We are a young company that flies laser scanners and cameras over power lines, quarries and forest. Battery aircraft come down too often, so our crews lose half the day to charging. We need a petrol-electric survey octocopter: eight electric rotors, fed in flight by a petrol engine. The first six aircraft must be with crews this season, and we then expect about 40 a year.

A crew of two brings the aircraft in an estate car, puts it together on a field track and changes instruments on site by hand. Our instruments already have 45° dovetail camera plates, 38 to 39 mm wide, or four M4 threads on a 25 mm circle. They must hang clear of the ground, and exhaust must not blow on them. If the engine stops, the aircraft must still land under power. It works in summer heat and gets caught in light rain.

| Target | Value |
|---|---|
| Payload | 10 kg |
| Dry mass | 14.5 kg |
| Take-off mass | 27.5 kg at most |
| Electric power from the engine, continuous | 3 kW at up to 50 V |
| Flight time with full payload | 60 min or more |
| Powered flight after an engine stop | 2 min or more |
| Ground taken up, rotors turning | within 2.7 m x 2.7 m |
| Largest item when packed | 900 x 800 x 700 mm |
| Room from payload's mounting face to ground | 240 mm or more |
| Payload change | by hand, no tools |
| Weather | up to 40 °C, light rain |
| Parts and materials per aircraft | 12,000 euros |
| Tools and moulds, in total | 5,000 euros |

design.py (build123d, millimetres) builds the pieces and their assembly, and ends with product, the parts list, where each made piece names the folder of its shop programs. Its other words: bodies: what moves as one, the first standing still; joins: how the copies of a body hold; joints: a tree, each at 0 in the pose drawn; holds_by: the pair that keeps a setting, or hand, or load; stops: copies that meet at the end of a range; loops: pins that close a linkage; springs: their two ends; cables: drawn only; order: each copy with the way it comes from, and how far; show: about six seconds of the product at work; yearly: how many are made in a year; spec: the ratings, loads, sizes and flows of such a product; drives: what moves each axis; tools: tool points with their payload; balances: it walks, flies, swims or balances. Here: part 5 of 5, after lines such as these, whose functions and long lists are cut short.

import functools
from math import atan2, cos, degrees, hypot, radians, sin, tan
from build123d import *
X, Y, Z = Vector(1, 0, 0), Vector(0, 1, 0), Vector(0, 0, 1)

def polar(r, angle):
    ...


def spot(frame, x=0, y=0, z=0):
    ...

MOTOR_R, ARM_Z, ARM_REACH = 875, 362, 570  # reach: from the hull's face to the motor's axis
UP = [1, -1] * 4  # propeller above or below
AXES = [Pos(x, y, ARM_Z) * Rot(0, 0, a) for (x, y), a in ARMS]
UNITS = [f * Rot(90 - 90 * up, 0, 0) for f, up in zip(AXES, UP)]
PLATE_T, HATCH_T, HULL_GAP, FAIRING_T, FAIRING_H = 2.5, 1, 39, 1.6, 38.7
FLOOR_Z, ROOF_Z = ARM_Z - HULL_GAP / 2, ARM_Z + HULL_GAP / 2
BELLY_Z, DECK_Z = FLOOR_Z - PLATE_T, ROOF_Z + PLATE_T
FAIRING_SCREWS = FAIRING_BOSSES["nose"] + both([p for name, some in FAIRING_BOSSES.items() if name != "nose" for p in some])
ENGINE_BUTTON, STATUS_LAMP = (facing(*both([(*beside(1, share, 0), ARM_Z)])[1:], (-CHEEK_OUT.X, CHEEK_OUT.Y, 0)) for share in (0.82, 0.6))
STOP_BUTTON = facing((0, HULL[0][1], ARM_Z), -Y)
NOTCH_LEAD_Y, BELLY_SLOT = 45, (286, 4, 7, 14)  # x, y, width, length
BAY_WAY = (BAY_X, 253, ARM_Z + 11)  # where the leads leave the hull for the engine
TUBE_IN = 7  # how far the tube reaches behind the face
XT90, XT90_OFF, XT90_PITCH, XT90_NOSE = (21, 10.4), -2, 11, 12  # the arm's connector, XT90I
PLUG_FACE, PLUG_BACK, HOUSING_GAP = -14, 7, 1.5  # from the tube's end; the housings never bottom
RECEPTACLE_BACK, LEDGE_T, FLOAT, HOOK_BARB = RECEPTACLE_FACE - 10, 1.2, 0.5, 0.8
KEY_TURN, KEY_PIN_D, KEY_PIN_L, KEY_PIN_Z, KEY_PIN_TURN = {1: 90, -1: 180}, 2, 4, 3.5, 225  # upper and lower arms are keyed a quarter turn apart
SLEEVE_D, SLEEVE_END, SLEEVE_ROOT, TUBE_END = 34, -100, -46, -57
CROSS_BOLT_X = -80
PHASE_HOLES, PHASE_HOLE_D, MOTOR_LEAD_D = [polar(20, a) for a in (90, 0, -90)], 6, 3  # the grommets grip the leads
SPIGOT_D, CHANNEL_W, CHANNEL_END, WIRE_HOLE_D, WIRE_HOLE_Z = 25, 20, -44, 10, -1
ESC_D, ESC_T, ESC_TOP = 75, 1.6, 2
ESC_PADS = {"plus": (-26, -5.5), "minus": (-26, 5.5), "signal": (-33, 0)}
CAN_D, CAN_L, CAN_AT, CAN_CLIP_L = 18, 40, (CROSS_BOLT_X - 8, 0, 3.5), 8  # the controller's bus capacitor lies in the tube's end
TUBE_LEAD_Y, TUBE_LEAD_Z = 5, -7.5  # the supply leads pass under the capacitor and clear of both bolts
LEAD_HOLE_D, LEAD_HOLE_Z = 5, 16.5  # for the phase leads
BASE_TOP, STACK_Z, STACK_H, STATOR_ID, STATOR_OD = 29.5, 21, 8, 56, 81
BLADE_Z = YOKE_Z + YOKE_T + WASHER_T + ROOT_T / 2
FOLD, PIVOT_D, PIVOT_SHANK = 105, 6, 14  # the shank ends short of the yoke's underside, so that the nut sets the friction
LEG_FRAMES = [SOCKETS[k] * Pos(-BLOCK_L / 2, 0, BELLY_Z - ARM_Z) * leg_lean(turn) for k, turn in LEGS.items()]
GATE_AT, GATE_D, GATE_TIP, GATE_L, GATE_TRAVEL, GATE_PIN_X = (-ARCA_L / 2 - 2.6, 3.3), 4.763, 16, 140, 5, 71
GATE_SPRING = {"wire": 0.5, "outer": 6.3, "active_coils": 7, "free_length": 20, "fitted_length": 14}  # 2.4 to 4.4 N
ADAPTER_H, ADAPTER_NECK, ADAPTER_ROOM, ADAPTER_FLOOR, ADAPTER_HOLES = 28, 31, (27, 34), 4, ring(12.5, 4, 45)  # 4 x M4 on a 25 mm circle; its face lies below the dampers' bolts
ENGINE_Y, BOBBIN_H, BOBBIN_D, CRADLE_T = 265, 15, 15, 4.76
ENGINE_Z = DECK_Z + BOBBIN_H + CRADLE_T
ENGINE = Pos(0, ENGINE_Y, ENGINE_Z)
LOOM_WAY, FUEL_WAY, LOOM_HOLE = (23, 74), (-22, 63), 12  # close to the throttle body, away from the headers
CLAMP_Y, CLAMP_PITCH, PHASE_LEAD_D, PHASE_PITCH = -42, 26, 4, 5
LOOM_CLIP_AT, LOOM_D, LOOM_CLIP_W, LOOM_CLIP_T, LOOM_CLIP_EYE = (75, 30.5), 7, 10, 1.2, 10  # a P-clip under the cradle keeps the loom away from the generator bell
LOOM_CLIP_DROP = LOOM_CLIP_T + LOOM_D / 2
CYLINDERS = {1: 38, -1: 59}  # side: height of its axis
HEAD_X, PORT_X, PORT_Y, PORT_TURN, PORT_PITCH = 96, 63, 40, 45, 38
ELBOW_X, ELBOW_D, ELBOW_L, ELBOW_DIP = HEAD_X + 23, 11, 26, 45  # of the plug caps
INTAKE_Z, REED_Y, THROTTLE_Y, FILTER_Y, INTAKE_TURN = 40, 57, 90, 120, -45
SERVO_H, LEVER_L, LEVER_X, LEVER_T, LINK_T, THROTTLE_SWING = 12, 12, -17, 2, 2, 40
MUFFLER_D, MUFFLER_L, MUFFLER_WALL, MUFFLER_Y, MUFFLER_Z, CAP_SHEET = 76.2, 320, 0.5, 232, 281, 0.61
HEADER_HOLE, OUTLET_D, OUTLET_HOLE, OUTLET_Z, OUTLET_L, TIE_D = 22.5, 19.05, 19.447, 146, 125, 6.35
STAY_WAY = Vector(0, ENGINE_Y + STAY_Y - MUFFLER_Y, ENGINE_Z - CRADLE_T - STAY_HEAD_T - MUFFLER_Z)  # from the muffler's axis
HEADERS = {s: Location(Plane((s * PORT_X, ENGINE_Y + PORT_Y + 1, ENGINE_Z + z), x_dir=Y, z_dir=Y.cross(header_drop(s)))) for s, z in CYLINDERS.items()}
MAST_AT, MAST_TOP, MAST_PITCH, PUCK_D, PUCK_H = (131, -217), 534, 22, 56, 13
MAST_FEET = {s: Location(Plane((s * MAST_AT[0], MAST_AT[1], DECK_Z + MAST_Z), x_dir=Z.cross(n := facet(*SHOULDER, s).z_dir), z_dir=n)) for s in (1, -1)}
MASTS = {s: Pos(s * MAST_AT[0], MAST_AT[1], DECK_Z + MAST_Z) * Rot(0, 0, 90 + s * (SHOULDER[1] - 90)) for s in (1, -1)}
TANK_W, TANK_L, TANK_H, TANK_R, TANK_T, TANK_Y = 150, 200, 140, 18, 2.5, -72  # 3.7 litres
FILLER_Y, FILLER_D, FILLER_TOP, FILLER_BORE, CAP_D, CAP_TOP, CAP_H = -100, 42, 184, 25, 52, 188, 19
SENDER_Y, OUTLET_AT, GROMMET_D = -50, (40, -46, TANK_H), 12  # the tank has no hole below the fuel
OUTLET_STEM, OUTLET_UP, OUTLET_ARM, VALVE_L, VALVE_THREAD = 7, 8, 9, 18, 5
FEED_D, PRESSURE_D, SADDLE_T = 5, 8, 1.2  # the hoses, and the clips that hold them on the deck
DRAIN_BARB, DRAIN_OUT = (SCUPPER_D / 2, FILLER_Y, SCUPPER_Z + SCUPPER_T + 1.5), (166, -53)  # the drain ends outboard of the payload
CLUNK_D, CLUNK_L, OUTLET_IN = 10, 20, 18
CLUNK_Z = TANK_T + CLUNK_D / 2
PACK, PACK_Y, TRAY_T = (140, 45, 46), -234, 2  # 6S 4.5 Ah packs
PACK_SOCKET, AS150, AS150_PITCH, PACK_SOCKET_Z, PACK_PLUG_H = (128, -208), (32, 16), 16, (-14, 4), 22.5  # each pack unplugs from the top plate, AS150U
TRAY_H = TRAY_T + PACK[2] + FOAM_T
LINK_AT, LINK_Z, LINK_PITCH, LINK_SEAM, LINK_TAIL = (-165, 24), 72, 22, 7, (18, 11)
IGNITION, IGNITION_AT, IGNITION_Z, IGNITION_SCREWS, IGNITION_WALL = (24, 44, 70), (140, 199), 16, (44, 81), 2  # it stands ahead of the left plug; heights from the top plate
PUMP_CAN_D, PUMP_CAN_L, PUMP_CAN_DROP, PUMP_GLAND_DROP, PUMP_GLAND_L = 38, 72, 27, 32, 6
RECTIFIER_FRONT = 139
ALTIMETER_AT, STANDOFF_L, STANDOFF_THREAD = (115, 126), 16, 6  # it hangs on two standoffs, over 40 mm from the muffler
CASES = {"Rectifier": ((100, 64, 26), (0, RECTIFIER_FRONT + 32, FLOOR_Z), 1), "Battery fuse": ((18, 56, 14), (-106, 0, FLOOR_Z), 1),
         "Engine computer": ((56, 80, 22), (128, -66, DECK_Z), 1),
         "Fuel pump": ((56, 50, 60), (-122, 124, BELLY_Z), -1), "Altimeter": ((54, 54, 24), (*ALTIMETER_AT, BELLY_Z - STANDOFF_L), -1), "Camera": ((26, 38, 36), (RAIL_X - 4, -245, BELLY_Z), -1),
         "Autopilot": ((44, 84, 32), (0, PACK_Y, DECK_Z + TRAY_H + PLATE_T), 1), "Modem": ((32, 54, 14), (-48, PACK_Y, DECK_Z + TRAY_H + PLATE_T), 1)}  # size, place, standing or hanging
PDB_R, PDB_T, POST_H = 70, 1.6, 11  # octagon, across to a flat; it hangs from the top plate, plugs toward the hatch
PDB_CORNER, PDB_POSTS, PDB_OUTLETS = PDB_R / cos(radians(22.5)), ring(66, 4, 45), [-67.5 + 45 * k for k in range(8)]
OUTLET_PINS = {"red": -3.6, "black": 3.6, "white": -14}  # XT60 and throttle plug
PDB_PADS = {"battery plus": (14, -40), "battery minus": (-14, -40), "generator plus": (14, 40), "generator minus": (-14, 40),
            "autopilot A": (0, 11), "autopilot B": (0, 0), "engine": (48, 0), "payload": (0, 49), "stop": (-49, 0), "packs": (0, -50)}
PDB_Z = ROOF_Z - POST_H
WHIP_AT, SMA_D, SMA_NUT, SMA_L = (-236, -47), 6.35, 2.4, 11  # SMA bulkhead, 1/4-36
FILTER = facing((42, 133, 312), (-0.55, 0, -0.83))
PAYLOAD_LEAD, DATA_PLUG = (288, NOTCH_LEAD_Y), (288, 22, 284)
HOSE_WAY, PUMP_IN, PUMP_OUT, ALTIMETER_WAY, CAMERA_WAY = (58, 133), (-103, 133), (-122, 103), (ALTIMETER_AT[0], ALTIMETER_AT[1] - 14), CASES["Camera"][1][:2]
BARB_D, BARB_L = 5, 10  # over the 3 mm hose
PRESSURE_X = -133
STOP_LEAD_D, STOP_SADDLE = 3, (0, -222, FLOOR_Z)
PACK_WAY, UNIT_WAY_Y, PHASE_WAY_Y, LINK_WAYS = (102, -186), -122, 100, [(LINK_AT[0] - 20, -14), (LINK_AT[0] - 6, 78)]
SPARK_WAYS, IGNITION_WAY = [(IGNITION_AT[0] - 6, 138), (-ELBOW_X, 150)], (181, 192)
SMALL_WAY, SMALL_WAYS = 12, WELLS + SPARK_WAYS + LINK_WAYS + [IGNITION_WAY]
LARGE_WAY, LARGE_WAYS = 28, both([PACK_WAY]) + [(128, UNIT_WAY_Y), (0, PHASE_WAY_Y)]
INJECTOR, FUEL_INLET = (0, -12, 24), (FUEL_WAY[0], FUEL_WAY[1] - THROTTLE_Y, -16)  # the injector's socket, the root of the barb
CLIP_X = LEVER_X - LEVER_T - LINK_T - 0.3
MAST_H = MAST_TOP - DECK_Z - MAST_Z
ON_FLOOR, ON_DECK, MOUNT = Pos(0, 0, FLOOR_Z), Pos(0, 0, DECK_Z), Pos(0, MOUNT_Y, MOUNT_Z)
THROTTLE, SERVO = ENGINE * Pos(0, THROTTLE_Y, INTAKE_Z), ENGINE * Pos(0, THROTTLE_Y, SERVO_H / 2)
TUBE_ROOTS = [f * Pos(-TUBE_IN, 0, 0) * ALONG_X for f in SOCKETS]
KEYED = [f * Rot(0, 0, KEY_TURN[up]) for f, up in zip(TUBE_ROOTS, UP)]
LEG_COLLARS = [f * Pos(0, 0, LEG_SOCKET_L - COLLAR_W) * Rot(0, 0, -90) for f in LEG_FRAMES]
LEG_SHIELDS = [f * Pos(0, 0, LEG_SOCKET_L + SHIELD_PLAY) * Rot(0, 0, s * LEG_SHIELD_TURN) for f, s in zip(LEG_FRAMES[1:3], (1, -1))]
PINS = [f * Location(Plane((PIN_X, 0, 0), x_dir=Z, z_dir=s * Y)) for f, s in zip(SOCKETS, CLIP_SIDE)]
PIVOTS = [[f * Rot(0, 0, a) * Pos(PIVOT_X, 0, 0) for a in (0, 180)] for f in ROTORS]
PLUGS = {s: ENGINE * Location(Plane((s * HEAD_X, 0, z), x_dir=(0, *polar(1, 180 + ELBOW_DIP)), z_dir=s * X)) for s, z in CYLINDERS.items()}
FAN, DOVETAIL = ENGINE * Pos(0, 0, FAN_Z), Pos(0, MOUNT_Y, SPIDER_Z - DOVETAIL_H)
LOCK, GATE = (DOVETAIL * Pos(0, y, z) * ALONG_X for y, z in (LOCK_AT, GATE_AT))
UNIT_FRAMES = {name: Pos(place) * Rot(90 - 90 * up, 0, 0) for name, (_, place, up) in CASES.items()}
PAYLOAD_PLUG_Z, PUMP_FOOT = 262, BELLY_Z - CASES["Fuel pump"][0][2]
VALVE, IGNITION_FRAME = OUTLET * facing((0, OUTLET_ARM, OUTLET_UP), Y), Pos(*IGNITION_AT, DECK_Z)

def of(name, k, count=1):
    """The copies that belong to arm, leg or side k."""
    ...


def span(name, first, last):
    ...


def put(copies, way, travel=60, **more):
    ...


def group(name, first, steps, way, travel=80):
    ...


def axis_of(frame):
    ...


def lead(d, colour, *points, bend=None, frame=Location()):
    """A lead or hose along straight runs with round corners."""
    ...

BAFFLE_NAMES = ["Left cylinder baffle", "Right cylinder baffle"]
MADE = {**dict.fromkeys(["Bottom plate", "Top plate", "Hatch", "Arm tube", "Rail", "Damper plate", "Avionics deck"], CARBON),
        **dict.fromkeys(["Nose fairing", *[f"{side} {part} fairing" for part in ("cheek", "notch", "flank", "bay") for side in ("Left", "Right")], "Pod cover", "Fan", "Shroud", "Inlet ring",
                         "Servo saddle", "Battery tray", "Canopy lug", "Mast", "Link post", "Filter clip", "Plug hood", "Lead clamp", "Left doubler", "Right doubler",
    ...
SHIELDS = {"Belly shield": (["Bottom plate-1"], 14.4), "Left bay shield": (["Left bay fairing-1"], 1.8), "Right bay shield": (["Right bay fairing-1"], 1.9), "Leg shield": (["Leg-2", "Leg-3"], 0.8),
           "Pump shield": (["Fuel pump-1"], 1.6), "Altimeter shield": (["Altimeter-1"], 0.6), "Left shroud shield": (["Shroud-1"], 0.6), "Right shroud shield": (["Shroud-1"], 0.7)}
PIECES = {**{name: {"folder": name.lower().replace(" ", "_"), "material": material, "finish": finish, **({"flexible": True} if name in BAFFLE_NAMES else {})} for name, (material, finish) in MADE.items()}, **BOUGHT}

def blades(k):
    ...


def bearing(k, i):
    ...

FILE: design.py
ROTOR_PARTS = {"Bearing inner ring": 2, "Bearing spacer": 1, "Motor shaft": 1, "Motor bell": 1, "Magnet ring": 1, "Shaft screw": 1, "Prop yoke": 1, "Prop cap": 1, "Hub screw": 4, "Blade washer": 4, "Blade bolt": 2, "Blade nut": 2}
FOLDS = [(k, i, f"blade {k + 1}{'ab'[i]}") for k in range(8) for i in (0, 1)]
LEG_SOCKETS = ["Left leg socket-1", "Rear leg socket-1", "Rear leg socket-2", "Right leg socket-1"]
DOUBLERS = ["Left doubler-1", "Right doubler-1"]
HEADER_NAMES = ["Left header-1", "Right header-1"]
FAIRINGS = [name + "-1" for name in MADE if name.endswith("fairing")]


def arm_joins(k):
    pairs = [("Receptacle holder", "Arm socket", "snap"), ("Arm receptacle", "Receptacle holder", "glue"), ("Plug holder", "Arm tube", "glue"), ("Arm plug", "Plug holder", "glue"),
             ("Key pin", "Plug holder", "glue"), ("Capacitor clip", "Arm tube", "glue"), ("Bus capacitor", "Capacitor clip", "glue"), ("Arm tube", "Arm socket", "clamp"), ("Arm collar", "Arm socket", "clamp"), ("Pod", "Arm tube", "clamp"),
             ("R-clip", "Arm bolt", "snap"), ("Lamp lens", "Pod cover", "glue"), ("Pod gasket", "Pod cover", "glue"), ("Motor stator", "Motor base", "glue"), ("Magnet ring", "Motor bell", "glue")]
    return [[f"{a}-{k + 1}", f"{b}-{k + 1}", how] for a, b, how in pairs] + [[c, f"Pod-{k + 1}", "snap"] for c in of("Pod grommet", k, 3)] + [
        [c, f"Motor base-{k + 1}", "press"] for c in of("Lead sleeve", k, 3)] + [
        [ring_, f"{seat}-{k + 1}", how] for i in (0, 1) for ring_, (seat, how) in zip(bearing(k, i), (("Motor base", "glue"), ("Motor shaft", "press")))]


def arm_steps(k):
    """Motor, pod and propeller are built aside, then the arm is plugged in. The pod stays open until the tube's leads are on its board."""
    n, up, out, clip = k + 1, UP[k] * Z, Plane(AXES[k]).x_dir, axis_of(PINS[k])
    washers = of("Blade washer", k, 4)
    bell = group(f"bell {n}", of("Motor bell", k), [put(of("Magnet ring", k), -up, 20)], up, 30)
    sleeves = [put(c, spot(UNITS[k], *p) - spot(UNITS[k]), 10) for c, p in zip(of("Lead sleeve", k, 3), PHASE_HOLES)]
    motor = group(f"motor {n}", of("Motor base", k), [*sleeves, put(bearing(k, 0), -up, 20), put(of("Bearing spacer", k), up, 25), put(bearing(k, 1), up, 20), put(of("Motor stator", k), up, 25), put(of("Motor shaft", k), -up, 40), *bell, put(of("Shaft screw", k), up, 20)], up, 20)
    cover = group(f"cover {n}", of("Pod cover", k), [put(of("Lamp lens", k) + of("Pod gasket", k), up, 15)], -up, 25)
    plug = group(f"plug {n}", of("Plug holder", k), [put(of("Arm plug", k), -out, 25)], -out, 25)
    can = group(f"capacitor {n}", of("Capacitor clip", k), [put(of("Bus capacitor", k), out, 40)], out, 90)
    arm_tube = group(f"tube {n}", of("Arm tube", k), [*plug, put(of("Key pin", k), Plane(TUBE_ROOTS[k] * Rot(0, 0, KEY_PIN_TURN)).x_dir, 10), *can], -out)
    propeller = group(f"propeller {n}", of("Prop yoke", k), [put(washers[::2], up, 20), put(blades(k), up, 30), put(washers[1::2], up, 20), put(of("Prop cap", k), up, 20), put(of("Blade bolt", k, 2), up, 30),
                                                             put(of("Blade nut", k, 2), -up, 15)], up, 30)
    steps = [put(of("Pod grommet", k, 3), up, 10), *motor, put(of("Motor screw", k, 4), -up, 30), *arm_tube, put(of("Cross bolt", k), Z, 50), put(of("Cross nut", k), -Z, 15), put(of("Sleeve screw", k, 4), up, 25),
             put(of("Thermal pad", k), -up, 25), put(of("Controller board", k), -up, 25), *cover, put(of("Cover screw", k, 4), -up, 25), *propeller, put(of("Hub screw", k, 4), up, 35)]
    return [put(of("Arm collar", k), out, 20), *group(f"arm {n}", of("Pod", k), steps, out, 110), put(of("Arm bolt", k), -clip, 55), put(of("Arm nut", k), clip, 15),
            put(of("R-clip", k), Z, 25), put(of("Collar screw", k), clip, 20)]


def socket_steps(k):
    out = Plane(AXES[k]).x_dir
    receptacle = group(f"receptacle {k + 1}", of("Receptacle holder", k), [put(of("Arm receptacle", k), out, 45)], -out, 65)
    return group(f"socket {k + 1}", of("Arm socket", k), receptacle, Z, 20)


def leg_steps(i):
    down = axis_of(LEG_FRAMES[i])
    return [put(LEG_SOCKETS[i], -Z, 20), put(of("Leg socket screw", i, 4), -Z, 16), put(of("Leg collar", i), down, 20), put(of("Leg", i), down, 45),
            put(f"Collar screw-{9 + i}", Plane(LEG_COLLARS[i]).x_dir, 20), put(of("Foot", i), down, 35)]


SPIDER_STEPS = [*group("dovetail", "Dovetail-1", [put(span("Jaw pin", 1, 2), X, 15), put("Clamp jaw-1", X, 15), put("Lock stud-1", X, 30)], -Z, 20), put(span("Dovetail screw", 1, 4) + ["Stop screw-1"], Z, 20),
                put("Stem guide-1", X, 90), put(span("Guide screw", 1, 2), Z, 20), put("Lock stem-1", X, 135), put("Lock knob-1", X, 20), put("Lock nut-1", X, 10),
                put("Payload adapter-1", -Y, 65), put("Gate spring-1", -Z, 15), put("Gate bolt-1", X, 80), put("Gate pin-1", -Z, 15), put("Gate knob-1", X, 15)]
PAYLOAD_STEPS = [put(span("Rail hook", 1, 4), Z, 20), put(span("Hook pad", 1, 4), -Z, 10), put(span("Hook screw", 1, 12), -Z, 20), put(span("Damper", 1, 8), Z, 30), put(span("Damper screw", 1, 16), -Z, 20),
                 *group("spider", "Spider-1", SPIDER_STEPS, Z, 70), put(span("Damper bolt", 1, 8), -Z, 45), put(span("Damper nut", 1, 8), Z, 15),
                 put(span("Rail", 1, 2), Y, 260), put(["Rail hanger-1", "Rail hanger-3"], -Y, 25), put(["Rail hanger-2", "Rail hanger-4"], Y, 25), put(span("Hook clamp screw", 1, 4), -Z, 20)]
DECK_GROMMETS = span("Small grommet", 1, len(SMALL_WAYS)) + span("Large grommet", 1, len(LARGE_WAYS))
DECK_SADDLES = ["Feed saddle-1", *span("Pressure saddle", 1, 2)]
DECK_STEPS = [put(DECK_GROMMETS, Z, 10), put(span("Bobbin", 1, 4), Z, 20), put(span("Bobbin screw", 1, 4), -Z, 20),
              *group("tray", "Battery tray-1", [put(span("Tray insert", 1, 4), -Z, 15), put(span("Tray insert", 5, 8), Z, 15)], Z, 20), put(span("Tray screw", 1, 4), -Z, 20),
              put(["Engine computer-1", "Ignition post-1", "Link post-1", *DECK_SADDLES], Z, 20), put(span("Unit screw", 8, 9) + span("Holder screw", 1, 4), -Z, 20), put("Link socket-1", Z, 25),
              put(span("Pack socket", 1, 2) + span("Tank chock", 1, 2), Z, 20), put(span("Chock screw", 1, 4), -Z, 20),
              put(span("Board post", 1, 4), -Z, 15), put(span("Post screw", 1, 4), Z, 15), put("Power board-1", -Z, 15), put(span("Board screw", 1, 4), -Z, 15)]
TANK_STEPS = [put("Filler neck-1", Z, 20), {"put": ["Clunk-1"], "path": [[0, 0, CLUNK_D], [0, FILLER_Y - TANK_Y, 0], [0, 0, FILLER_TOP]]}, put("Outlet grommet-1", Z, 15),
              *group("outlet", "Tank outlet-1", [put("Fuel valve-1", Y, 15), put("Hose clip-1", Y, 15)], Z, 30),
              put("Level sender-1", Z, 140), *group("scupper", "Scupper-1", [{"put": ["Scupper seal-1"], "in_place": "opened"}, put("Hose clip-7", X, 15)], Z, 50), put("Tank cap-1", Z, 25)]
ENGINE_STEPS = [put("Cradle-1", -Z, 70), put(span("Engine screw", 1, 4), -Z, 20), put(span("Cradle grommet", 1, 2), Z, 10), put("Generator stator-1", -Z, 50), put(span("Stator screw", 1, 3), -Z, 30),
                put("Lead clamp-1", -Y, 30), put("Loom clip-1", -Z, 15), put(span("Clamp screw", 1, 3), -Z, 8),
                *group("generator bell", "Generator bell-1", [put("Generator magnets-1", Z, 30)], -Z, 55), put("Crank washer-1", -Z, 15), put("Crank screw-1", -Z, 25),
                put(["Servo-1", "Servo horn-1"], Z, 25), put("Servo saddle-1", Z, 25), put(span("Saddle screw", 1, 2), Z, 20),
                put([name + "-1" for name in BAFFLE_NAMES], Z, 70), put(span("Baffle seal", 1, 2), Z, 15), put("Shroud-1", Z, 190), put(span("Shroud screw", 1, 4), -Z, 25),
                put(["Left shroud shield-1", "Right shroud shield-1"], Y, 10),
                *group("fan", "Fan hub-1", [put("Fan-1", -Z, 30), put(span("Fan washer", 1, 4), -Z, 25), put(span("Fan screw", 1, 4), -Z, 25)], Z, 40), put("Crank washer-2", Z, 15), put("Crank screw-2", Z, 25), put("Inlet ring-1", Z, 20), put(span("Ring screw", 1, 6), Z, 45),
                put("Reed gasket-1", Y, 10), *group("throttle", ["Throttle body-1", "Butterfly-1"], [put("Hose clip-6", -Z, 15)], Y, 40), put(span("Intake screw", 1, 2), Y, 85), put("Throttle link-1", -X, 15), put(span("Link clip", 1, 2), Y, 10), put("Air filter-1", Y, 20),
                *[put(of(name, i, count), s * X, 40) for name, count in (("Spark plug", 1), ("Plug cap", 1), ("Plug hood", 1), ("Hood screw", 2)) for i, s in enumerate(CYLINDERS)]]
BAFFLES = group("baffles", "Tie tube-1", [put("Muffler baffle-1", X, 130), put("Muffler baffle-2", -X, 130)], X, 340)
EXHAUST_STEPS = [*BAFFLES, put("Muffler cap-1", X, 15), put("Muffler cap-2", -X, 15), put("Outlet pipe-1", -Z, 45),
                 *[put(span(name, 1, 2), STAY_WAY, 15) for name in ("Stay foot", "Muffler stay", "Stay gusset")],
                 *[step for i in (0, 1) for step in group(f"stay head {i + 1}", of("Stay head", i), [put(of("Stay nut", i), -Z, 10)], Z, 15)],
                 *[step for i in (0, 1) for step in group(f"header {i + 1}", HEADER_NAMES[i], [put(of("Header flange", i), -Y, 15), put(of("Probe boss", i), Y, 20)], Y, 30)], put(span("Probe plug", 1, 2), Y, 20)]
MAST_STEPS = [put(DOUBLERS, -Z, 100)] + [step for i, s in enumerate(MASTS) for step in (
    *group(f"mast {i + 1}", of("Mast", i), [put(of("GNSS antenna", i), Z, 15), put(of("Antenna screw", i, 2), -Z, 20)], axis_of(MAST_FEET[s]), 15), put(of("Mast screw", i, 2), -axis_of(MAST_FEET[s]), 15))]
LUG_STEPS = [step for i in range(4) for step in group(f"lug {i + 1}", of("Canopy lug", i), [put(of("Lug insert", i), -Z, 15)], -Z, 25)]
ORDER = [{"put": ["Bottom plate-1"]},
         *[step for k in range(8) for step in socket_steps(k)], put(span("Socket screw", 1, 16), -Z, 20),
         *[step for i in range(4) for step in leg_steps(i)],
         put(span("Spacer", 1, 10) + span("Screw guide", 1, 4) + span("Hose well", 1, 3) + span("Hanger nut", 1, 8) + ["Rectifier-1", "Battery fuse-1", "Antenna jack-1", "Payload grommet-1", "Altimeter grommet-1", "Lead saddle-1"], Z, 20),
         put(span("Spacer screw", 1, 6) + span("Sunk unit screw", 1, 4) + ["Jack nut-1"], -Z, 20),
         *group("nose", FAIRINGS[0], [put("Stop button-1", -Y, 35), put("Button nut-2", Y, 30)], Z, 45),
         *group("cheek", FAIRINGS[2], [put(["Engine button-1", "Status lamp-1"], axis_of(ENGINE_BUTTON), 35), put(["Button nut-1", "Lamp nut-1"], -axis_of(ENGINE_BUTTON), 30)], Z, 45),
         put([FAIRINGS[1]] + FAIRINGS[3:], Z, 45), put(span("Fairing screw", 1, len(FAIRING_SCREWS)), -Z, 15), put("Bay grommet-1", -X, 10),
         put("Belly shield-1", -Z, 10), put("Left bay shield-1", Y - 4 * X, 10), put("Right bay shield-1", Y + 4 * X, 10), *[put(of("Leg shield", i), Plane(f).x_dir, 15) for i, f in enumerate(LEG_SHIELDS)],
         *group("pump", "Fuel pump-1", [put("Pump band-1", X, 20), put("Hose clip-4", -Z, 15), put("Hose clip-5", Z, 15), put("Pump shield-1", Y, 10)], -Z, 20),
         *group("altimeter", "Altimeter-1", [put(span("Altimeter standoff", 1, 2), Z, 15), put("Altimeter shield-1", Y, 10)], -Z, 15),
         put(["Camera-1", "Whip antenna-1"], -Z, 15), put(span("Unit screw", 1, 7), Z, 20),
         *group("filter", "Filter clip-1", [*[put(c, axis_of(FILTER), 30) for c in ("Filter sleeve-1", "Fuel filter-1", "Hose coupling-1", "Hose clip-3")], put("Hose clip-2", -axis_of(FILTER), 10)], -Z, 15),
         put("Holder screw-5", Z, 20),
         *group("deck", "Top plate-1", DECK_STEPS, Z, 20), put(span("Socket screw", 17, 48) + span("Spacer screw", 7, 16), Z, 15),
         put("Ignition unit-1", Z, 75), put(span("Unit screw", 10, 11), Y, 20),
         *group("tank", "Tank-1", TANK_STEPS, Z, 30), {"put": span("Tank strap", 1, 2), "in_place": "tied"},
         *group("engine set", ["Engine-1", "Crankshaft-1"], ENGINE_STEPS, Z, 80), put(span("Cradle screw", 1, 4), Z, 220),
         put(span("Port gasket", 1, 2), Y, 10), *group("exhaust", "Muffler shell-1", EXHAUST_STEPS, Y, 200), put(span("Flange screw", 1, 4), Y, 125), put(span("Stay screw", 1, 2), Z, 15),
         put(span("Battery pack", 1, 2), Z, 60), put(span("Pack plug", 1, 2), Z, 20),
         *group("avionics", "Avionics deck-1", [put(["Autopilot-1", "Modem-1"], Z, 15), put(span("Sunk unit screw", 5, 8), -Z, 15), put("Battery foam-1", -Z, 15)], Z, 20), put(span("Tray screw", 5, 8), Z, 15),
         *group("canopy", "Canopy-1", LUG_STEPS + MAST_STEPS, Z, 200), put(span("Canopy screw", 1, 4), -Z, 130), put(["Payload plug-1", "Data plug-1"], -Z, 15),
         *[step for k in range(8) for step in arm_steps(k)],
         # with all leads on the power board, the belly is shut, and only then does the payload mount hang under it
         put("Hatch-1", -Z, 40), put(span("Hatch screw", 1, 4), -Z, 20), *group("payload mount", "Damper plate-1", PAYLOAD_STEPS, -Z, 40), put(span("Hanger screw", 1, 8), -Z, 20),
         put("Battery link-1", Z, 25)]

PAD_Z = PDB_Z - PDB_T
LOW_Z, HEAVY_Z, RUN_Z, HIGH_Z = FLOOR_Z + 3.5, PAD_Z - 16.5, ARM_Z + 6, ROOF_Z - 7  # leads start under the board, and run at these heights between the plates
PACK_LEAD_Z, UNIT_LEAD_Z, AVIONICS_Z, SPARK_Z = DECK_Z + PACK_SOCKET_Z[1] + PACK_PLUG_H + 15.5, DECK_Z + 15, DECK_Z + TRAY_H + PLATE_T + 8, 17
GNSS_CURL = [(PUCK_D / 2 - 1, 155, 6), (41, 140, 6), (36, 85, -4), (31, 35, -12), (22, 0, -16), (0, 0, -16)]  # round an antenna and into its mast: radius, angle, height
GNSS_SLACK = [MAST_AT, (MAST_AT[0], -155), (84, -155), (84, PACK_Y + 36), (22, PACK_Y + 36)]  # lets the canopy lift until a hand reaches the plugs
PHASE_Z, LOOM_Z = -CRADLE_T - PHASE_LEAD_D / 2 + 0.1, -17
SENSOR_WAY = (LOOM_WAY[0] - 1.6, LOOM_WAY[1] - 2.8)  # the head sensor's lead shares the loom's grommet
SENDER_Z, IGNITION_FRONT, IGNITION_TOP = DECK_Z + TANK_H + 5, IGNITION_AT[1] - IGNITION[1] / 2, DECK_Z + IGNITION_Z + IGNITION[2] - 4
FEED_Z, PRESSURE_Z, TANK_BACK = DECK_Z + SADDLE_T + FEED_D / 2, DECK_Z + SADDLE_T + PRESSURE_D / 2, TANK_Y + TANK_L / 2
FUSE_X, FUSE_END = CASES["Battery fuse"][1][0], CASES["Battery fuse"][0][1] / 2


def pad(name, z=PAD_Z):
    return (*PDB_PADS[name], z)


def arm_leads(k):
    """Board to socket, plug to capacitor, capacitor to controller, controller to the three phases."""
    outlet, pins = Rot(0, 0, PDB_OUTLETS[k]), {"red": (-XT90_PITCH / 2, XT90_OFF), "black": (XT90_PITCH / 2, XT90_OFF), "white": (0, XT90_OFF + 2.5)}
    root, tab, past, end = 42 - ARM_REACH - TUBE_IN, CAN_AT[0] + 1, CROSS_BOLT_X + 5, TUBE_END - 4

    def from_plug(colour):
        return [tuple(spot(UNITS[k].inverse() * KEYED[k], *pins[colour], PLUG_BACK + z)) for z in (0, 8)]

    out = [lead(d, colour, *[tuple(spot(outlet, PDB_R + x, OUTLET_PINS[colour], PAD_Z - drop)) for x in (start, 30)], *[tuple(spot(KEYED[k], *pins[colour], RECEPTACLE_BACK - z)) for z in (35, 0)], bend=30)
           for d, colour, start, drop in ((3, "red", -8, 4), (3, "black", -8, 4), (2, "white", -4, 2))]
    for colour, s, name in (("red", -1, "plus"), ("black", 1, "minus")):
        run = (s * TUBE_LEAD_Y, TUBE_LEAD_Z)
        out.append(lead(3, colour, *from_plug(colour), (root, *run), (tab, *run), frame=UNITS[k]))
        out.append(lead(3, colour, (tab, *run), (past, *run), (end, s * 2, -0.7), (CHANNEL_END + 3, s * 2, -1.2), (*ESC_PADS[name], -1.2), frame=UNITS[k]))
    out.append(lead(2, "white", *from_plug("white"), (root, 0, -7), (root + 60, 0, -7), (root + 90, 3, -11), (past, 3, -11), (end, 0, -4), (CHANNEL_END + 2, 0, -4), (*ESC_PADS["signal"], -0.7), frame=UNITS[k]))
    under = LEAD_HOLE_Z + 0.5
    return out + [lead(MOTOR_LEAD_D, "black", (1.75 * x, 1.75 * y, under), (x, y, under), (x, y, ESC_TOP), bend=9.2, frame=UNITS[k]) for x, y in PHASE_HOLES]


def from_unit(name, dx, *rest):
    """Out of the front of a unit in a bulge, and down through the top plate."""
    (_, length, _), (x, y, _), _ = CASES[name]
    return (x + dx, y - length / 2, UNIT_LEAD_Z), (x + dx, UNIT_WAY_Y, UNIT_LEAD_Z), (x + dx, UNIT_WAY_Y, ARM_Z + 2), *rest


def from_pack(side, dy):
    """Out of the end of a pack, and down into its plug."""
    x, y, pin = side * PACK_SOCKET[0], PACK_Y + side * 12 + 0.9 * dy, PACK_SOCKET[1] + dy
    return (side * PACK[0] / 2, y, PACK_LEAD_Z), (side * 88, y, PACK_LEAD_Z), (x, pin, PACK_LEAD_Z), (x, pin, DECK_Z + PACK_SOCKET_Z[1] + PACK_PLUG_H)


def from_socket(side, dy, z):
    return [(side * PACK_SOCKET[0], PACK_SOCKET[1] + dy, height) for height in (DECK_Z + PACK_SOCKET_Z[0], z)]


def to_link(end):
    """Up through the top plate, and into one side of the link's socket."""
    return (*LINK_WAYS[end], HEAVY_Z), (*LINK_WAYS[end], DECK_Z + LINK_Z + 3), (LINK_AT[0] - 6, LINK_AT[1] + 15 * end - 7.5, DECK_Z + LINK_Z + 3)


def at_engine(x, y, z):
    return x, ENGINE_Y + y, ENGINE_Z + z


def to_plug(side):
    """Along the shroud, and up into a plug's cap."""
    return at_engine(side * ELBOW_X, (SPARK_Z - CYLINDERS[side]) / tan(radians(ELBOW_DIP)), SPARK_Z), tuple(spot(PLUGS[side], ELBOW_L - 3, 0, ELBOW_X - HEAD_X))


def to_autopilot(dx, dy, y, up=0):
    """Up beside the battery's leads, and across the deck."""
    return *[(PACK_WAY[0] + dx, PACK_WAY[1] + dy, z) for z in (ARM_Z - up / 2, AVIONICS_Z + up)], (22, PACK_Y + y, AVIONICS_Z + up)


def to_engine(dx, dy, z):
    """Out through the left wall of the bay, through the clip that keeps it from the generator, and up through the cradle."""
    x, y, (_, way, height) = LOOM_WAY[0] + dx, LOOM_WAY[1] + dy, BAY_WAY
    side, clipped = LOOM_CLIP_AT[0] + dy, dx - CRADLE_T - LOOM_CLIP_DROP
    return ((140 + dy, 100, height + dx), (140 + dy, way + dy, height + dx), (side, way + dy, height + dx), *[at_engine(side, LOOM_CLIP_AT[1] + s * LOOM_CLIP_W, clipped) for s in (-1, 1)],
            at_engine(side, 60 + dy, LOOM_Z + dx), at_engine(x, y, LOOM_Z + dx), at_engine(x, y, z))

# Supply rails; power leads are thin-walled ETFE wire, and a lead that carries signals has all its cores in one sheath
#   Bus, 44.4 to 50 V: rectifier-starter 70 A, and two plug-in 6S packs in series through the link and a 125 A fuse; a pair of 8 AWG leads from each to the power board's 180 A screw terminals.
#     Hover at 27.5 kg takes about 55 A. The autopilot reads the battery's current and both thermistors, keeps the discharge under 120 A, and has the engine hold the charge under 9 A.
#   Each arm: from the bus through its own switch transistor and 40 A fuse.
#   12 V 3 A for the engine computer alone, which feeds ignition unit, pump and injector, and makes 7.4 V for the servo and 5 V for level sender and status lamp.
#   Payload plug: 12 V 3 A from a converter of its own, and the bus through a 3 A fuse. Neither end of its lead fits the socket of another.
#   5 V 3 A, twice, each from its own converter: the autopilot, which takes either by a lead and plug of its own, and feeds modem, two GNSS antennas, altimeter and camera.
# Drivers and inputs
#   Rotor motors: the controller board in each pod, 15 A and held to 32 A peak by its shunt, at 0.095 N m per A, three phase leads; fed by 14 AWG x 2 and a signal pair through the socket's connector. No encoder or brake.
#   Generator: three 10 AWG phase leads to the rectifier-starter, which the engine computer commands. The fan turns with the crankshaft.
#   Throttle servo, injector, level sender, ignition unit, status lamp: the engine computer, each by its own lead. Hall pickup, head sensor and pump share the lead to the engine's loom socket.
#   GNSS antennas, altimeter, camera, modem, engine computer, the payload's data plug: the autopilot, each by its own lead. The whip hangs on the modem's coaxial lead.
#   Engine button: the engine computer's start and ignition-cut input.
#   Stop button: its two break contacts lie in series, and the autopilot watches the point between them. On the ground, pressed or unplugged, it takes the power from rotors, ignition, injector and pump.
#     The arms also wait for the autopilot's ARM, so the engine is started with them dead. From take-off to landing its HOLD, on the other lead, keeps all switches on; the pilot then stops by radio.
CABLES = [c for k in range(8) for c in arm_leads(k)] + [
    *[lead(d, colour, *from_pack(s, dy), bend=15.4) for s in (1, -1) for d, colour, dy in ((5, "red", -s * AS150_PITCH / 2), (5, "black", s * AS150_PITCH / 2), (2, "grey", 0))],
    *[lead(5, colour, *from_socket(s, -AS150_PITCH / 2, HEAVY_Z), (PDB_PADS[name][0], -110, HEAVY_Z), pad(name, HEAVY_Z), pad(name), bend=15.5) for s, colour, name in ((1, "red", "battery plus"), (-1, "black", "battery minus"))],
    *[lead(2, "grey", *from_socket(s, 0, HEAVY_Z + 5), (s * 40, -120, HEAVY_Z + 5), *[(s * 1.2, y, z) for y, z in ((-85, HEAVY_Z + 5), (PDB_PADS["packs"][1], HEAVY_Z + 5), (PDB_PADS["packs"][1], PAD_Z))]) for s in (1, -1)],
    lead(5, "red", *from_socket(-1, AS150_PITCH / 2, HEAVY_Z), (-PACK_SOCKET[0], -150, HEAVY_Z), (-178, -62, HEAVY_Z), *to_link(0), bend=15.5),
    lead(5, "red", *from_socket(1, AS150_PITCH / 2, LOW_Z), (100, -150, LOW_Z), (FUSE_X, -150, LOW_Z), (FUSE_X, -FUSE_END, LOW_Z), bend=15.5),
    lead(5, "red", (FUSE_X, FUSE_END, HEAVY_Z), (FUSE_X, 66, HEAVY_Z), *to_link(1), bend=15.5),
    *[lead(5, colour, (PDB_PADS[name][0], RECTIFIER_FRONT, HEAVY_Z), pad(name, HEAVY_Z), pad(name), bend=15.5) for colour, name in (("red", "generator plus"), ("black", "generator minus"))],
    *[lead(PHASE_LEAD_D, "black", at_engine(x, -24, -12), at_engine(x, -34, PHASE_Z), (x, PHASE_WAY_Y, ENGINE_Z + PHASE_Z), (x, PHASE_WAY_Y, FLOOR_Z + 9), (x, RECTIFIER_FRONT, FLOOR_Z + 9))
      for x in (-PHASE_PITCH, 0, PHASE_PITCH)],
    *[lead(4, "grey", pad(name), pad(name, HEAVY_Z), (x, -30, HEAVY_Z), (x, -100, HEAVY_Z), (x + 20, -135, ARM_Z), *to_autopilot(*way), bend=12.5)
      for name, x, way in (("autopilot A", 55, (7, -3, 8, 17)), ("autopilot B", 50, (2, -7, -4, 11)))],
    lead(2, "grey", *from_unit("Engine computer", -7, *to_autopilot(0, 8, 29))),
    lead(2, "black", (*ALTIMETER_WAY, BELLY_Z - STANDOFF_L), (*ALTIMETER_WAY, ARM_Z - 4), (148, -100, ARM_Z - 4), *to_autopilot(4, 8, 22)),
    lead(2, "black", (*CAMERA_WAY, BELLY_Z), (*CAMERA_WAY, ARM_Z), (146, -222, ARM_Z), (146, -184, ARM_Z), *to_autopilot(8, 5, 15)),
    lead(2, "black", DATA_PLUG, (DATA_PLUG[0], DATA_PLUG[1] - 8, DATA_PLUG[2] + 8), (DATA_PLUG[0], NOTCH_LEAD_Y - 1.7, 320), (DATA_PLUG[0], NOTCH_LEAD_Y - 1.7, ARM_Z), (156, NOTCH_LEAD_Y - 1.7, ARM_Z),
         (156, -60, RUN_Z), (148, -150, RUN_Z), *to_autopilot(-1, 0, 8)),
    lead(3, "grey", (-22, PACK_Y, AVIONICS_Z), (-32, PACK_Y, AVIONICS_Z)),
    *[lead(3, "black", *[tuple(spot(f, *polar(r, -s * a), MAST_H + z)) for r, a, z in GNSS_CURL], *[(s * x, y, AVIONICS_Z + 2) for x, y in GNSS_SLACK], bend=9.2) for s, f in MASTS.items()],
    lead(3, "black", (-64, PACK_Y + 18, AVIONICS_Z), (7 - PACK_WAY[0], PACK_WAY[1] + 5, AVIONICS_Z), (7 - PACK_WAY[0], PACK_WAY[1] + 5, RUN_Z), (-150, -90, HIGH_Z), (*WHIP_AT, HIGH_Z), (*WHIP_AT, FLOOR_Z + 10)),
    lead(4, "grey", *from_unit("Engine computer", -9, (100, -60, HEAVY_Z), pad("engine", HEAVY_Z), pad("engine")), bend=12.5),
    lead(3, "grey", *from_unit("Engine computer", -5, (96, 88, RUN_Z), (30, 104, FLOOR_Z + 10), (30, RECTIFIER_FRONT, FLOOR_Z + 10))),
    lead(3, "black", *from_unit("Engine computer", -2, (144, -70, HIGH_Z), (144, 100, HIGH_Z), *[(*IGNITION_WAY, z) for z in (HIGH_Z - 4, IGNITION_TOP)], (IGNITION_AT[0] + IGNITION[0] / 2, IGNITION_WAY[1], IGNITION_TOP))),
    lead(3, "grey", *from_unit("Engine computer", 1, tuple(spot(ENGINE_BUTTON, z=-60)), tuple(spot(ENGINE_BUTTON, z=-24)))),
    *[lead(3, colour, *from_unit("Engine computer", dx, *to_engine(*way), at_engine(*end)), bend=9.2) for colour, dx, way, end in (  # injector, in a glass-silicone sleeve; servo; loom socket
        ("red", 4, (-2, 0, INTAKE_Z + INJECTOR[2]), (7, THROTTLE_Y + INJECTOR[1], INTAKE_Z + INJECTOR[2])), ("black", 10, (1, 1.7, 12), (LEVER_X + 32, THROTTLE_Y + 2, 7)), ("black", 7, (1, -1.7, 12), (15, REED_Y, 12)))],
    lead(2, "black", *[(x, SENDER_Y - 12, z) for x, z in ((100, UNIT_LEAD_Z), (79, UNIT_LEAD_Z), (79, SENDER_Z - 15), (62, SENDER_Z), (28, SENDER_Z))], (10, SENDER_Y - 4.6, SENDER_Z)),
    lead(4, "black", *[(x, y, ENGINE_Z + SPARK_Z) for x, y in ((ELBOW_X + 27, IGNITION_FRONT), (ELBOW_X + 27, 155), (ELBOW_X, 155))], *to_plug(1), bend=12.5),
    lead(4, "black", (SPARK_WAYS[0][0], IGNITION_FRONT, IGNITION_TOP - 25), (*SPARK_WAYS[0], IGNITION_TOP - 25), (*SPARK_WAYS[0], HIGH_Z - 4), (90, 116, HIGH_Z - 1), (-50, 116, HIGH_Z - 1),
         (*SPARK_WAYS[1], HIGH_Z - 4), (*SPARK_WAYS[1], ENGINE_Z + SPARK_Z), *to_plug(-1), bend=12.5),
    lead(2, "grey", *[at_engine(*p) for p in ((HEAD_X - 0.4, 14, 23), (ELBOW_X, 14, 23), (ELBOW_X + 14, 50, 0), (90, 57, -17), (60, 66, -28), (*SENSOR_WAY, -28), (*SENSOR_WAY, 15), (8, REED_Y, 15))]),  # head sensor to loom socket
    lead(4, "dark red", at_engine(-20, 52, 12), at_engine(-60, 52, 12), (-200, 305, 412), (-258, 192, 398), (-258, 180, 328), (-215, 160, 326), (-182, 124, BELLY_Z - PUMP_GLAND_DROP), tuple(spot(UNIT_FRAMES["Fuel pump"], -CASES["Fuel pump"][0][0] / 2 - PUMP_GLAND_L, 0, PUMP_GLAND_DROP)), bend=18),
    lead(STOP_LEAD_D, "black", *[tuple(spot(STOP_BUTTON, z=z)) for z in (-24, -32)], *[(0, STOP_SADDLE[1] + y, FLOOR_Z + SADDLE_T + STOP_LEAD_D / 2) for y in (-14, 14)], (0, -170, HEAVY_Z), (0, -135, HEAVY_Z), (0, -105, LOW_Z), (PDB_PADS["stop"][0], -70, LOW_Z), (PDB_PADS["stop"][0], -30, HEAVY_Z), pad("stop", HEAVY_Z), pad("stop")),
    lead(3, "black", *[tuple(spot(STATUS_LAMP, z=z)) for z in (-14, -30)], (-90, -160, HIGH_Z), (90, -160, HIGH_Z), *[(128, UNIT_WAY_Y + 6.5, z) for z in (HIGH_Z, DECK_Z + 10)], (128, -106, DECK_Z + 10), bend=9.1),
    lead(3, "dark red", pad("payload"), pad("payload", LOW_Z), (40, NOTCH_LEAD_Y + 1.2, LOW_Z), (110, NOTCH_LEAD_Y + 1.2, LOW_Z), *[(x, NOTCH_LEAD_Y + 1.2, z) for x, z in ((170, ARM_Z), (PAYLOAD_LEAD[0], ARM_Z), (PAYLOAD_LEAD[0], PAYLOAD_PLUG_Z + 15))]),
    # fuel: clunk to outlet; valve to filter, down the back of the tank and over the deck; filter to pump
    lead(FEED_D, "yellow", (CLUNK_L / 2, TANK_Y, CLUNK_Z), (OUTLET_AT[0], TANK_Y, CLUNK_Z), (*OUTLET_AT[:2], TANK_H - 2 * OUTLET_IN), (*OUTLET_AT[:2], TANK_H - OUTLET_IN), frame=ON_DECK),
    lead(FEED_D, "yellow", tuple(spot(VALVE, z=VALVE_L + BARB_L)), *[(OUTLET_AT[0], y, z) for y, z in ((TANK_BACK + 3.5, DECK_Z + TANK_H + OUTLET_UP), (TANK_BACK + 3.5, FEED_Z), (76, FEED_Z))],
         (*HOSE_WAY, DECK_Z + 23), (*HOSE_WAY, spot(FILTER, z=-29).Z - 3), tuple(spot(FILTER, z=-8)), bend=15.5),
    lead(FEED_D, "yellow", tuple(spot(FILTER, z=48)), tuple(spot(FILTER, z=101)), (*PUMP_IN, 228), (*PUMP_IN, PUMP_FOOT - BARB_L), bend=41),
    # pump to throttle body: one length of 3 bar hose in a glass-silicone fire sleeve, over the deck and up through the cradle, 38 mm from the nearest header
    lead(PRESSURE_D, "black", (*PUMP_OUT, BELLY_Z + BARB_L), (*PUMP_OUT, DECK_Z + 37), (PRESSURE_X, 180, PRESSURE_Z), (PRESSURE_X, 290, PRESSURE_Z), (-70, ENGINE_Y + 53, BAY_WAY[2]),
         (FUEL_WAY[0], ENGINE_Y + FUEL_WAY[1], BAY_WAY[2]), tuple(spot(THROTTLE, *FUEL_INLET) - Z * BARB_L), bend=24.2),
    # the scupper's drain
    lead(FEED_D, "yellow", *[(x, FILLER_Y, DECK_Z + z) for x, z in ((DRAIN_BARB[0] + BARB_L, DRAIN_BARB[2]), (78.5, DRAIN_BARB[2]), (78.5, 36))], (*DRAIN_OUT, DECK_Z + 28), (*DRAIN_OUT, BELLY_Z - 2), bend=16)]


def spin(turns):
    return {**{f"rotor {k + 1}": -360 * turns * UP[k] for k in range(8)}, "crank": 720 * turns}


product = {
    "name": "Petrol-electric survey octocopter",
    "yearly": 40,
    "pieces": PIECES,
    "bodies": {"frame": ["Bottom plate-1"],
               **{f"rotor {k + 1}": [c for name, count in ROTOR_PARTS.items() for c in of(name, k, count)] for k in range(8)},
               **{name: [blades(k)[i]] for k, i, name in FOLDS},
               "crank": ["Crankshaft-1", "Generator bell-1", "Generator magnets-1", "Fan hub-1", "Fan-1", *span("Fan washer", 1, 4), *span("Fan screw", 1, 4), *span("Crank washer", 1, 2), *span("Crank screw", 1, 2)],
               "servo horn": ["Servo horn-1", "Link clip-1"], "link": ["Throttle link-1"], "butterfly": ["Butterfly-1", "Link clip-2"],
               "gate": ["Gate bolt-1", "Gate pin-1", "Gate knob-1"]},
    "joins": [j for k in range(8) for j in arm_joins(k)]
    + [j for i, socket in enumerate(LEG_SOCKETS) for j in ([f"Leg-{i + 1}", socket, "clamp"], [f"Leg collar-{i + 1}", socket, "clamp"], [f"Foot-{i + 1}", f"Leg-{i + 1}", "press"])]
    + [[f"{name}-{i + 1}", f"Rail-{i // 2 + 1}", how] for i in range(4) for name, how in (("Rail hanger", "glue"), ("Rail hook", "clamp"))]
    + [[c, "Top plate-1", "snap"] for c in DECK_GROMMETS] + [[c, "Cradle-1", "snap"] for c in span("Cradle grommet", 1, 2)]
    + [[f"{name}-{i}", base, "glue"] for name, (bases, _) in SHIELDS.items() for i, base in enumerate(bases, 1)]
    + [["Payload grommet-1", "Bottom plate-1", "snap"], ["Altimeter grommet-1", "Bottom plate-1", "snap"], ["Bay grommet-1", "Left bay fairing-1", "snap"], ["Pump band-1", "Fuel pump-1", "clamp"]]
    + [[c, "Bottom plate-1", "press"] for c in span("Hanger nut", 1, 8)] + [[c, "Top plate-1", "glue"] for c in DECK_SADDLES]
    + [j for i, name in enumerate(BAFFLE_NAMES, 1) for j in ([f"{name}-1", "Engine-1", "clamp"], [f"Baffle seal-{i}", f"{name}-1", "glue"])]
    + [[c, "Dovetail-1", "press"] for c in span("Jaw pin", 1, 2)] + [["Gate pin-1", "Gate bolt-1", "press"], ["Gate knob-1", "Gate bolt-1", "glue"]]
    + [j for i in (1, 2) for j in ([f"Pack socket-{i}", "Top plate-1", "glue"], [f"Pack plug-{i}", f"Pack socket-{i}", "press"])]
    + [[c, "Bottom plate-1", "glue"] for c in span("Screw guide", 1, 4) + span("Hose well", 1, 3) + ["Lead saddle-1"]] + [[c, "Canopy-1", "glue"] for c in DOUBLERS]
    + [[f"Hose clip-{i}", f"{name}-1", "clamp"] for i, name in enumerate(("Fuel valve", "Fuel filter", "Hose coupling", "Fuel pump", "Fuel pump", "Throttle body", "Scupper"), 1)]
    + [[f"Tray insert-{i + 1}", "Battery tray-1", "press"] for i in range(8)]
    + [j for i in range(1, 5) for j in ([f"Lug insert-{i}", f"Canopy lug-{i}", "press"], [f"Canopy lug-{i}", "Canopy-1", "glue"])]
    + [j for i, name in enumerate(HEADER_NAMES, 1) for j in (  # TIG welds
        [name, "Muffler shell-1", "weld"], [f"Header flange-{i}", name, "weld"], [f"Probe boss-{i}", name, "weld"], [f"Muffler cap-{i}", "Muffler shell-1", "weld"],
        [f"Muffler cap-{i}", "Tie tube-1", "weld"], [f"Muffler baffle-{i}", "Tie tube-1", "weld"], [f"Muffler baffle-{i}", "Muffler shell-1", "weld"], [f"Stay foot-{i}", "Muffler shell-1", "weld"],
        *[[f"{a}-{i}", f"{b}-{i}", "weld"] for a, b in (("Muffler stay", "Stay foot"), ("Stay gusset", "Stay foot"), ("Stay gusset", "Muffler stay"), ("Stay head", "Muffler stay"))])]
    + [["Outlet pipe-1", "Muffler shell-1", "weld"]] + [[f"Stay nut-{i}", f"Stay head-{i}", "press"] for i in (1, 2)]
    + [j for i in (1, 2) for j in ([f"Plug cap-{i}", f"Spark plug-{i}", "press"], [f"Tank strap-{i}", "Tank-1", "tie"])]
    + [["Generator bell-1", "Crankshaft-1", "press"], ["Generator magnets-1", "Generator bell-1", "glue"], ["Air filter-1", "Throttle body-1", "press"], ["Link clip-1", "Servo horn-1", "snap"], ["Link clip-2", "Butterfly-1", "snap"],
       ["Filler neck-1", "Tank-1", "weld"], ["Level sender-1", "Tank-1", "press"], ["Outlet grommet-1", "Tank-1", "press"], ["Tank outlet-1", "Outlet grommet-1", "press"], ["Link socket-1", "Link post-1", "glue"],
       ["Battery link-1", "Link socket-1", "press"], ["Scupper seal-1", "Filler neck-1", "press"], ["Scupper seal-1", "Scupper-1", "press"],
       ["Battery foam-1", "Avionics deck-1", "glue"], ["Filter sleeve-1", "Filter clip-1", "press"], ["Fuel filter-1", "Filter sleeve-1", "press"],
       ["Servo-1", "Cradle-1", "glue"],  # double-sided tape
       ["Hose coupling-1", "Fuel filter-1", "press"]],  # pushed on: a toothed collet and an O-ring inside it grip the filter's stem
    "joints": [{"name": f"rotor {k + 1}", "type": "hinge", "on": "frame", "moves": f"rotor {k + 1}", "at": list(spot(UNITS[k], z=STACK_Z)), "axis": [0, 0, 1]} for k in range(8)]
    + [{"name": name, "type": "hinge", "on": f"rotor {k + 1}", "moves": name, "at": list(spot(PIVOTS[k][i], z=BLADE_Z)), "axis": [0, 0, 1], "range": [-FOLD, FOLD],
        "holds_by": [of("Blade washer", k, 4)[2 * i], blades(k)[i]]} for k, i, name in FOLDS]
    + [{"name": "crank", "type": "hinge", "on": "frame", "moves": "crank", "at": list(spot(ENGINE)), "axis": [0, 0, 1]},
       {"name": "throttle servo", "type": "hinge", "on": "frame", "moves": "servo horn", "at": list(spot(SERVO, LEVER_X)), "axis": [1, 0, 0], "range": [-THROTTLE_SWING, THROTTLE_SWING]},
       {"name": "link pin", "type": "hinge", "on": "servo horn", "moves": "link", "at": list(spot(SERVO, CLIP_X + 1, LEVER_L)), "axis": [1, 0, 0]},
       {"name": "butterfly", "type": "hinge", "on": "frame", "moves": "butterfly", "at": list(spot(THROTTLE)), "axis": [1, 0, 0]},
       {"name": "gate", "type": "slide", "on": "frame", "moves": "gate", "at": list(spot(GATE, z=GATE_PIN_X)), "axis": [1, 0, 0], "range": [0, GATE_TRAVEL]}],
    "springs": [{"copy": "Gate spring-1", "from": ["gate", list(spot(GATE, z=GATE_PIN_X + 1))], "to": ["frame", list(spot(GATE, z=GATE_PIN_X + 1 + GATE_SPRING["fitted_length"]))]}],
    "loops": [{"between": ["link", "butterfly"], "at": list(spot(THROTTLE, CLIP_X + 1, LEVER_L)), "axis": [1, 0, 0]}],
    "stops": [{"joint": name, "at": at, "between": [blades(k)[i], f"Prop yoke-{k + 1}"]} for k, i, name in FOLDS for at in (-FOLD, FOLD)]
    + [{"joint": "gate", "at": at, "between": ["Gate pin-1", "Stem guide-1"]} for at in (0, GATE_TRAVEL)],
    "drives": [{"joint": f"rotor {k + 1}", "by": [f"Motor stator-{k + 1}", f"Magnet ring-{k + 1}"], "rated": 1.4, "peak": 3.0, "speed": 3500 * 6} for k in range(8)]
    + [{"joint": "crank", "by": ["Engine-1", "Crankshaft-1"], "rated": 4.6, "peak": 5.3, "speed": 7500 * 6},
       {"joint": "throttle servo", "by": ["Servo-1", "Servo horn-1"], "rated": 0.12, "peak": 0.35, "speed": 400}],
    "tools": [{"on": "Payload adapter-1", "at": list(spot(DOVETAIL, z=-ADAPTER_H)), "payload_kg": 10}],
    "balances": True,
    "cables": CABLES,
    "order": ORDER,
    "show": [{"move": {"gate": GATE_TRAVEL, **{name: 90 for _, _, name in FOLDS}}, "seconds": 0.7}, {"move": {"gate": 0, **{name: 0 for _, _, name in FOLDS}}, "seconds": 0.7},
             {"move": {"throttle servo": -THROTTLE_SWING, "crank": 360}, "seconds": 0.6}, {"light": True, "move": {"throttle servo": 0, **spin(1)}, "seconds": 1.5},
             {"move": {"throttle servo": THROTTLE_SWING, **spin(5)}, "seconds": 2.5, "steady": True}],
    "spec": {"grams": 14500, "volts": 50, "watts": 3000,
             "flows": [{"of": "petrol", "bar": 0, "in": [0, FILLER_Y, DECK_Z + FILLER_TOP - 10], "out": list(spot(VALVE, z=VALVE_L + BARB_L - 4)), "bore": 2.5},
                       {"of": "exhaust gas", "bar": 0.1, "in": list(spot(HEADERS[1], 5)), "out": [0, MUFFLER_Y, OUTLET_Z + 5], "bore": 9}],
             "loads": [{"on": "Payload adapter-1", "newtons": 98, "way": [0, 0, -1]}] + [{"on": f"Motor base-{k + 1}", "newtons": 80, "way": [0, 0, 1]} for k in (0, 3)]},
}
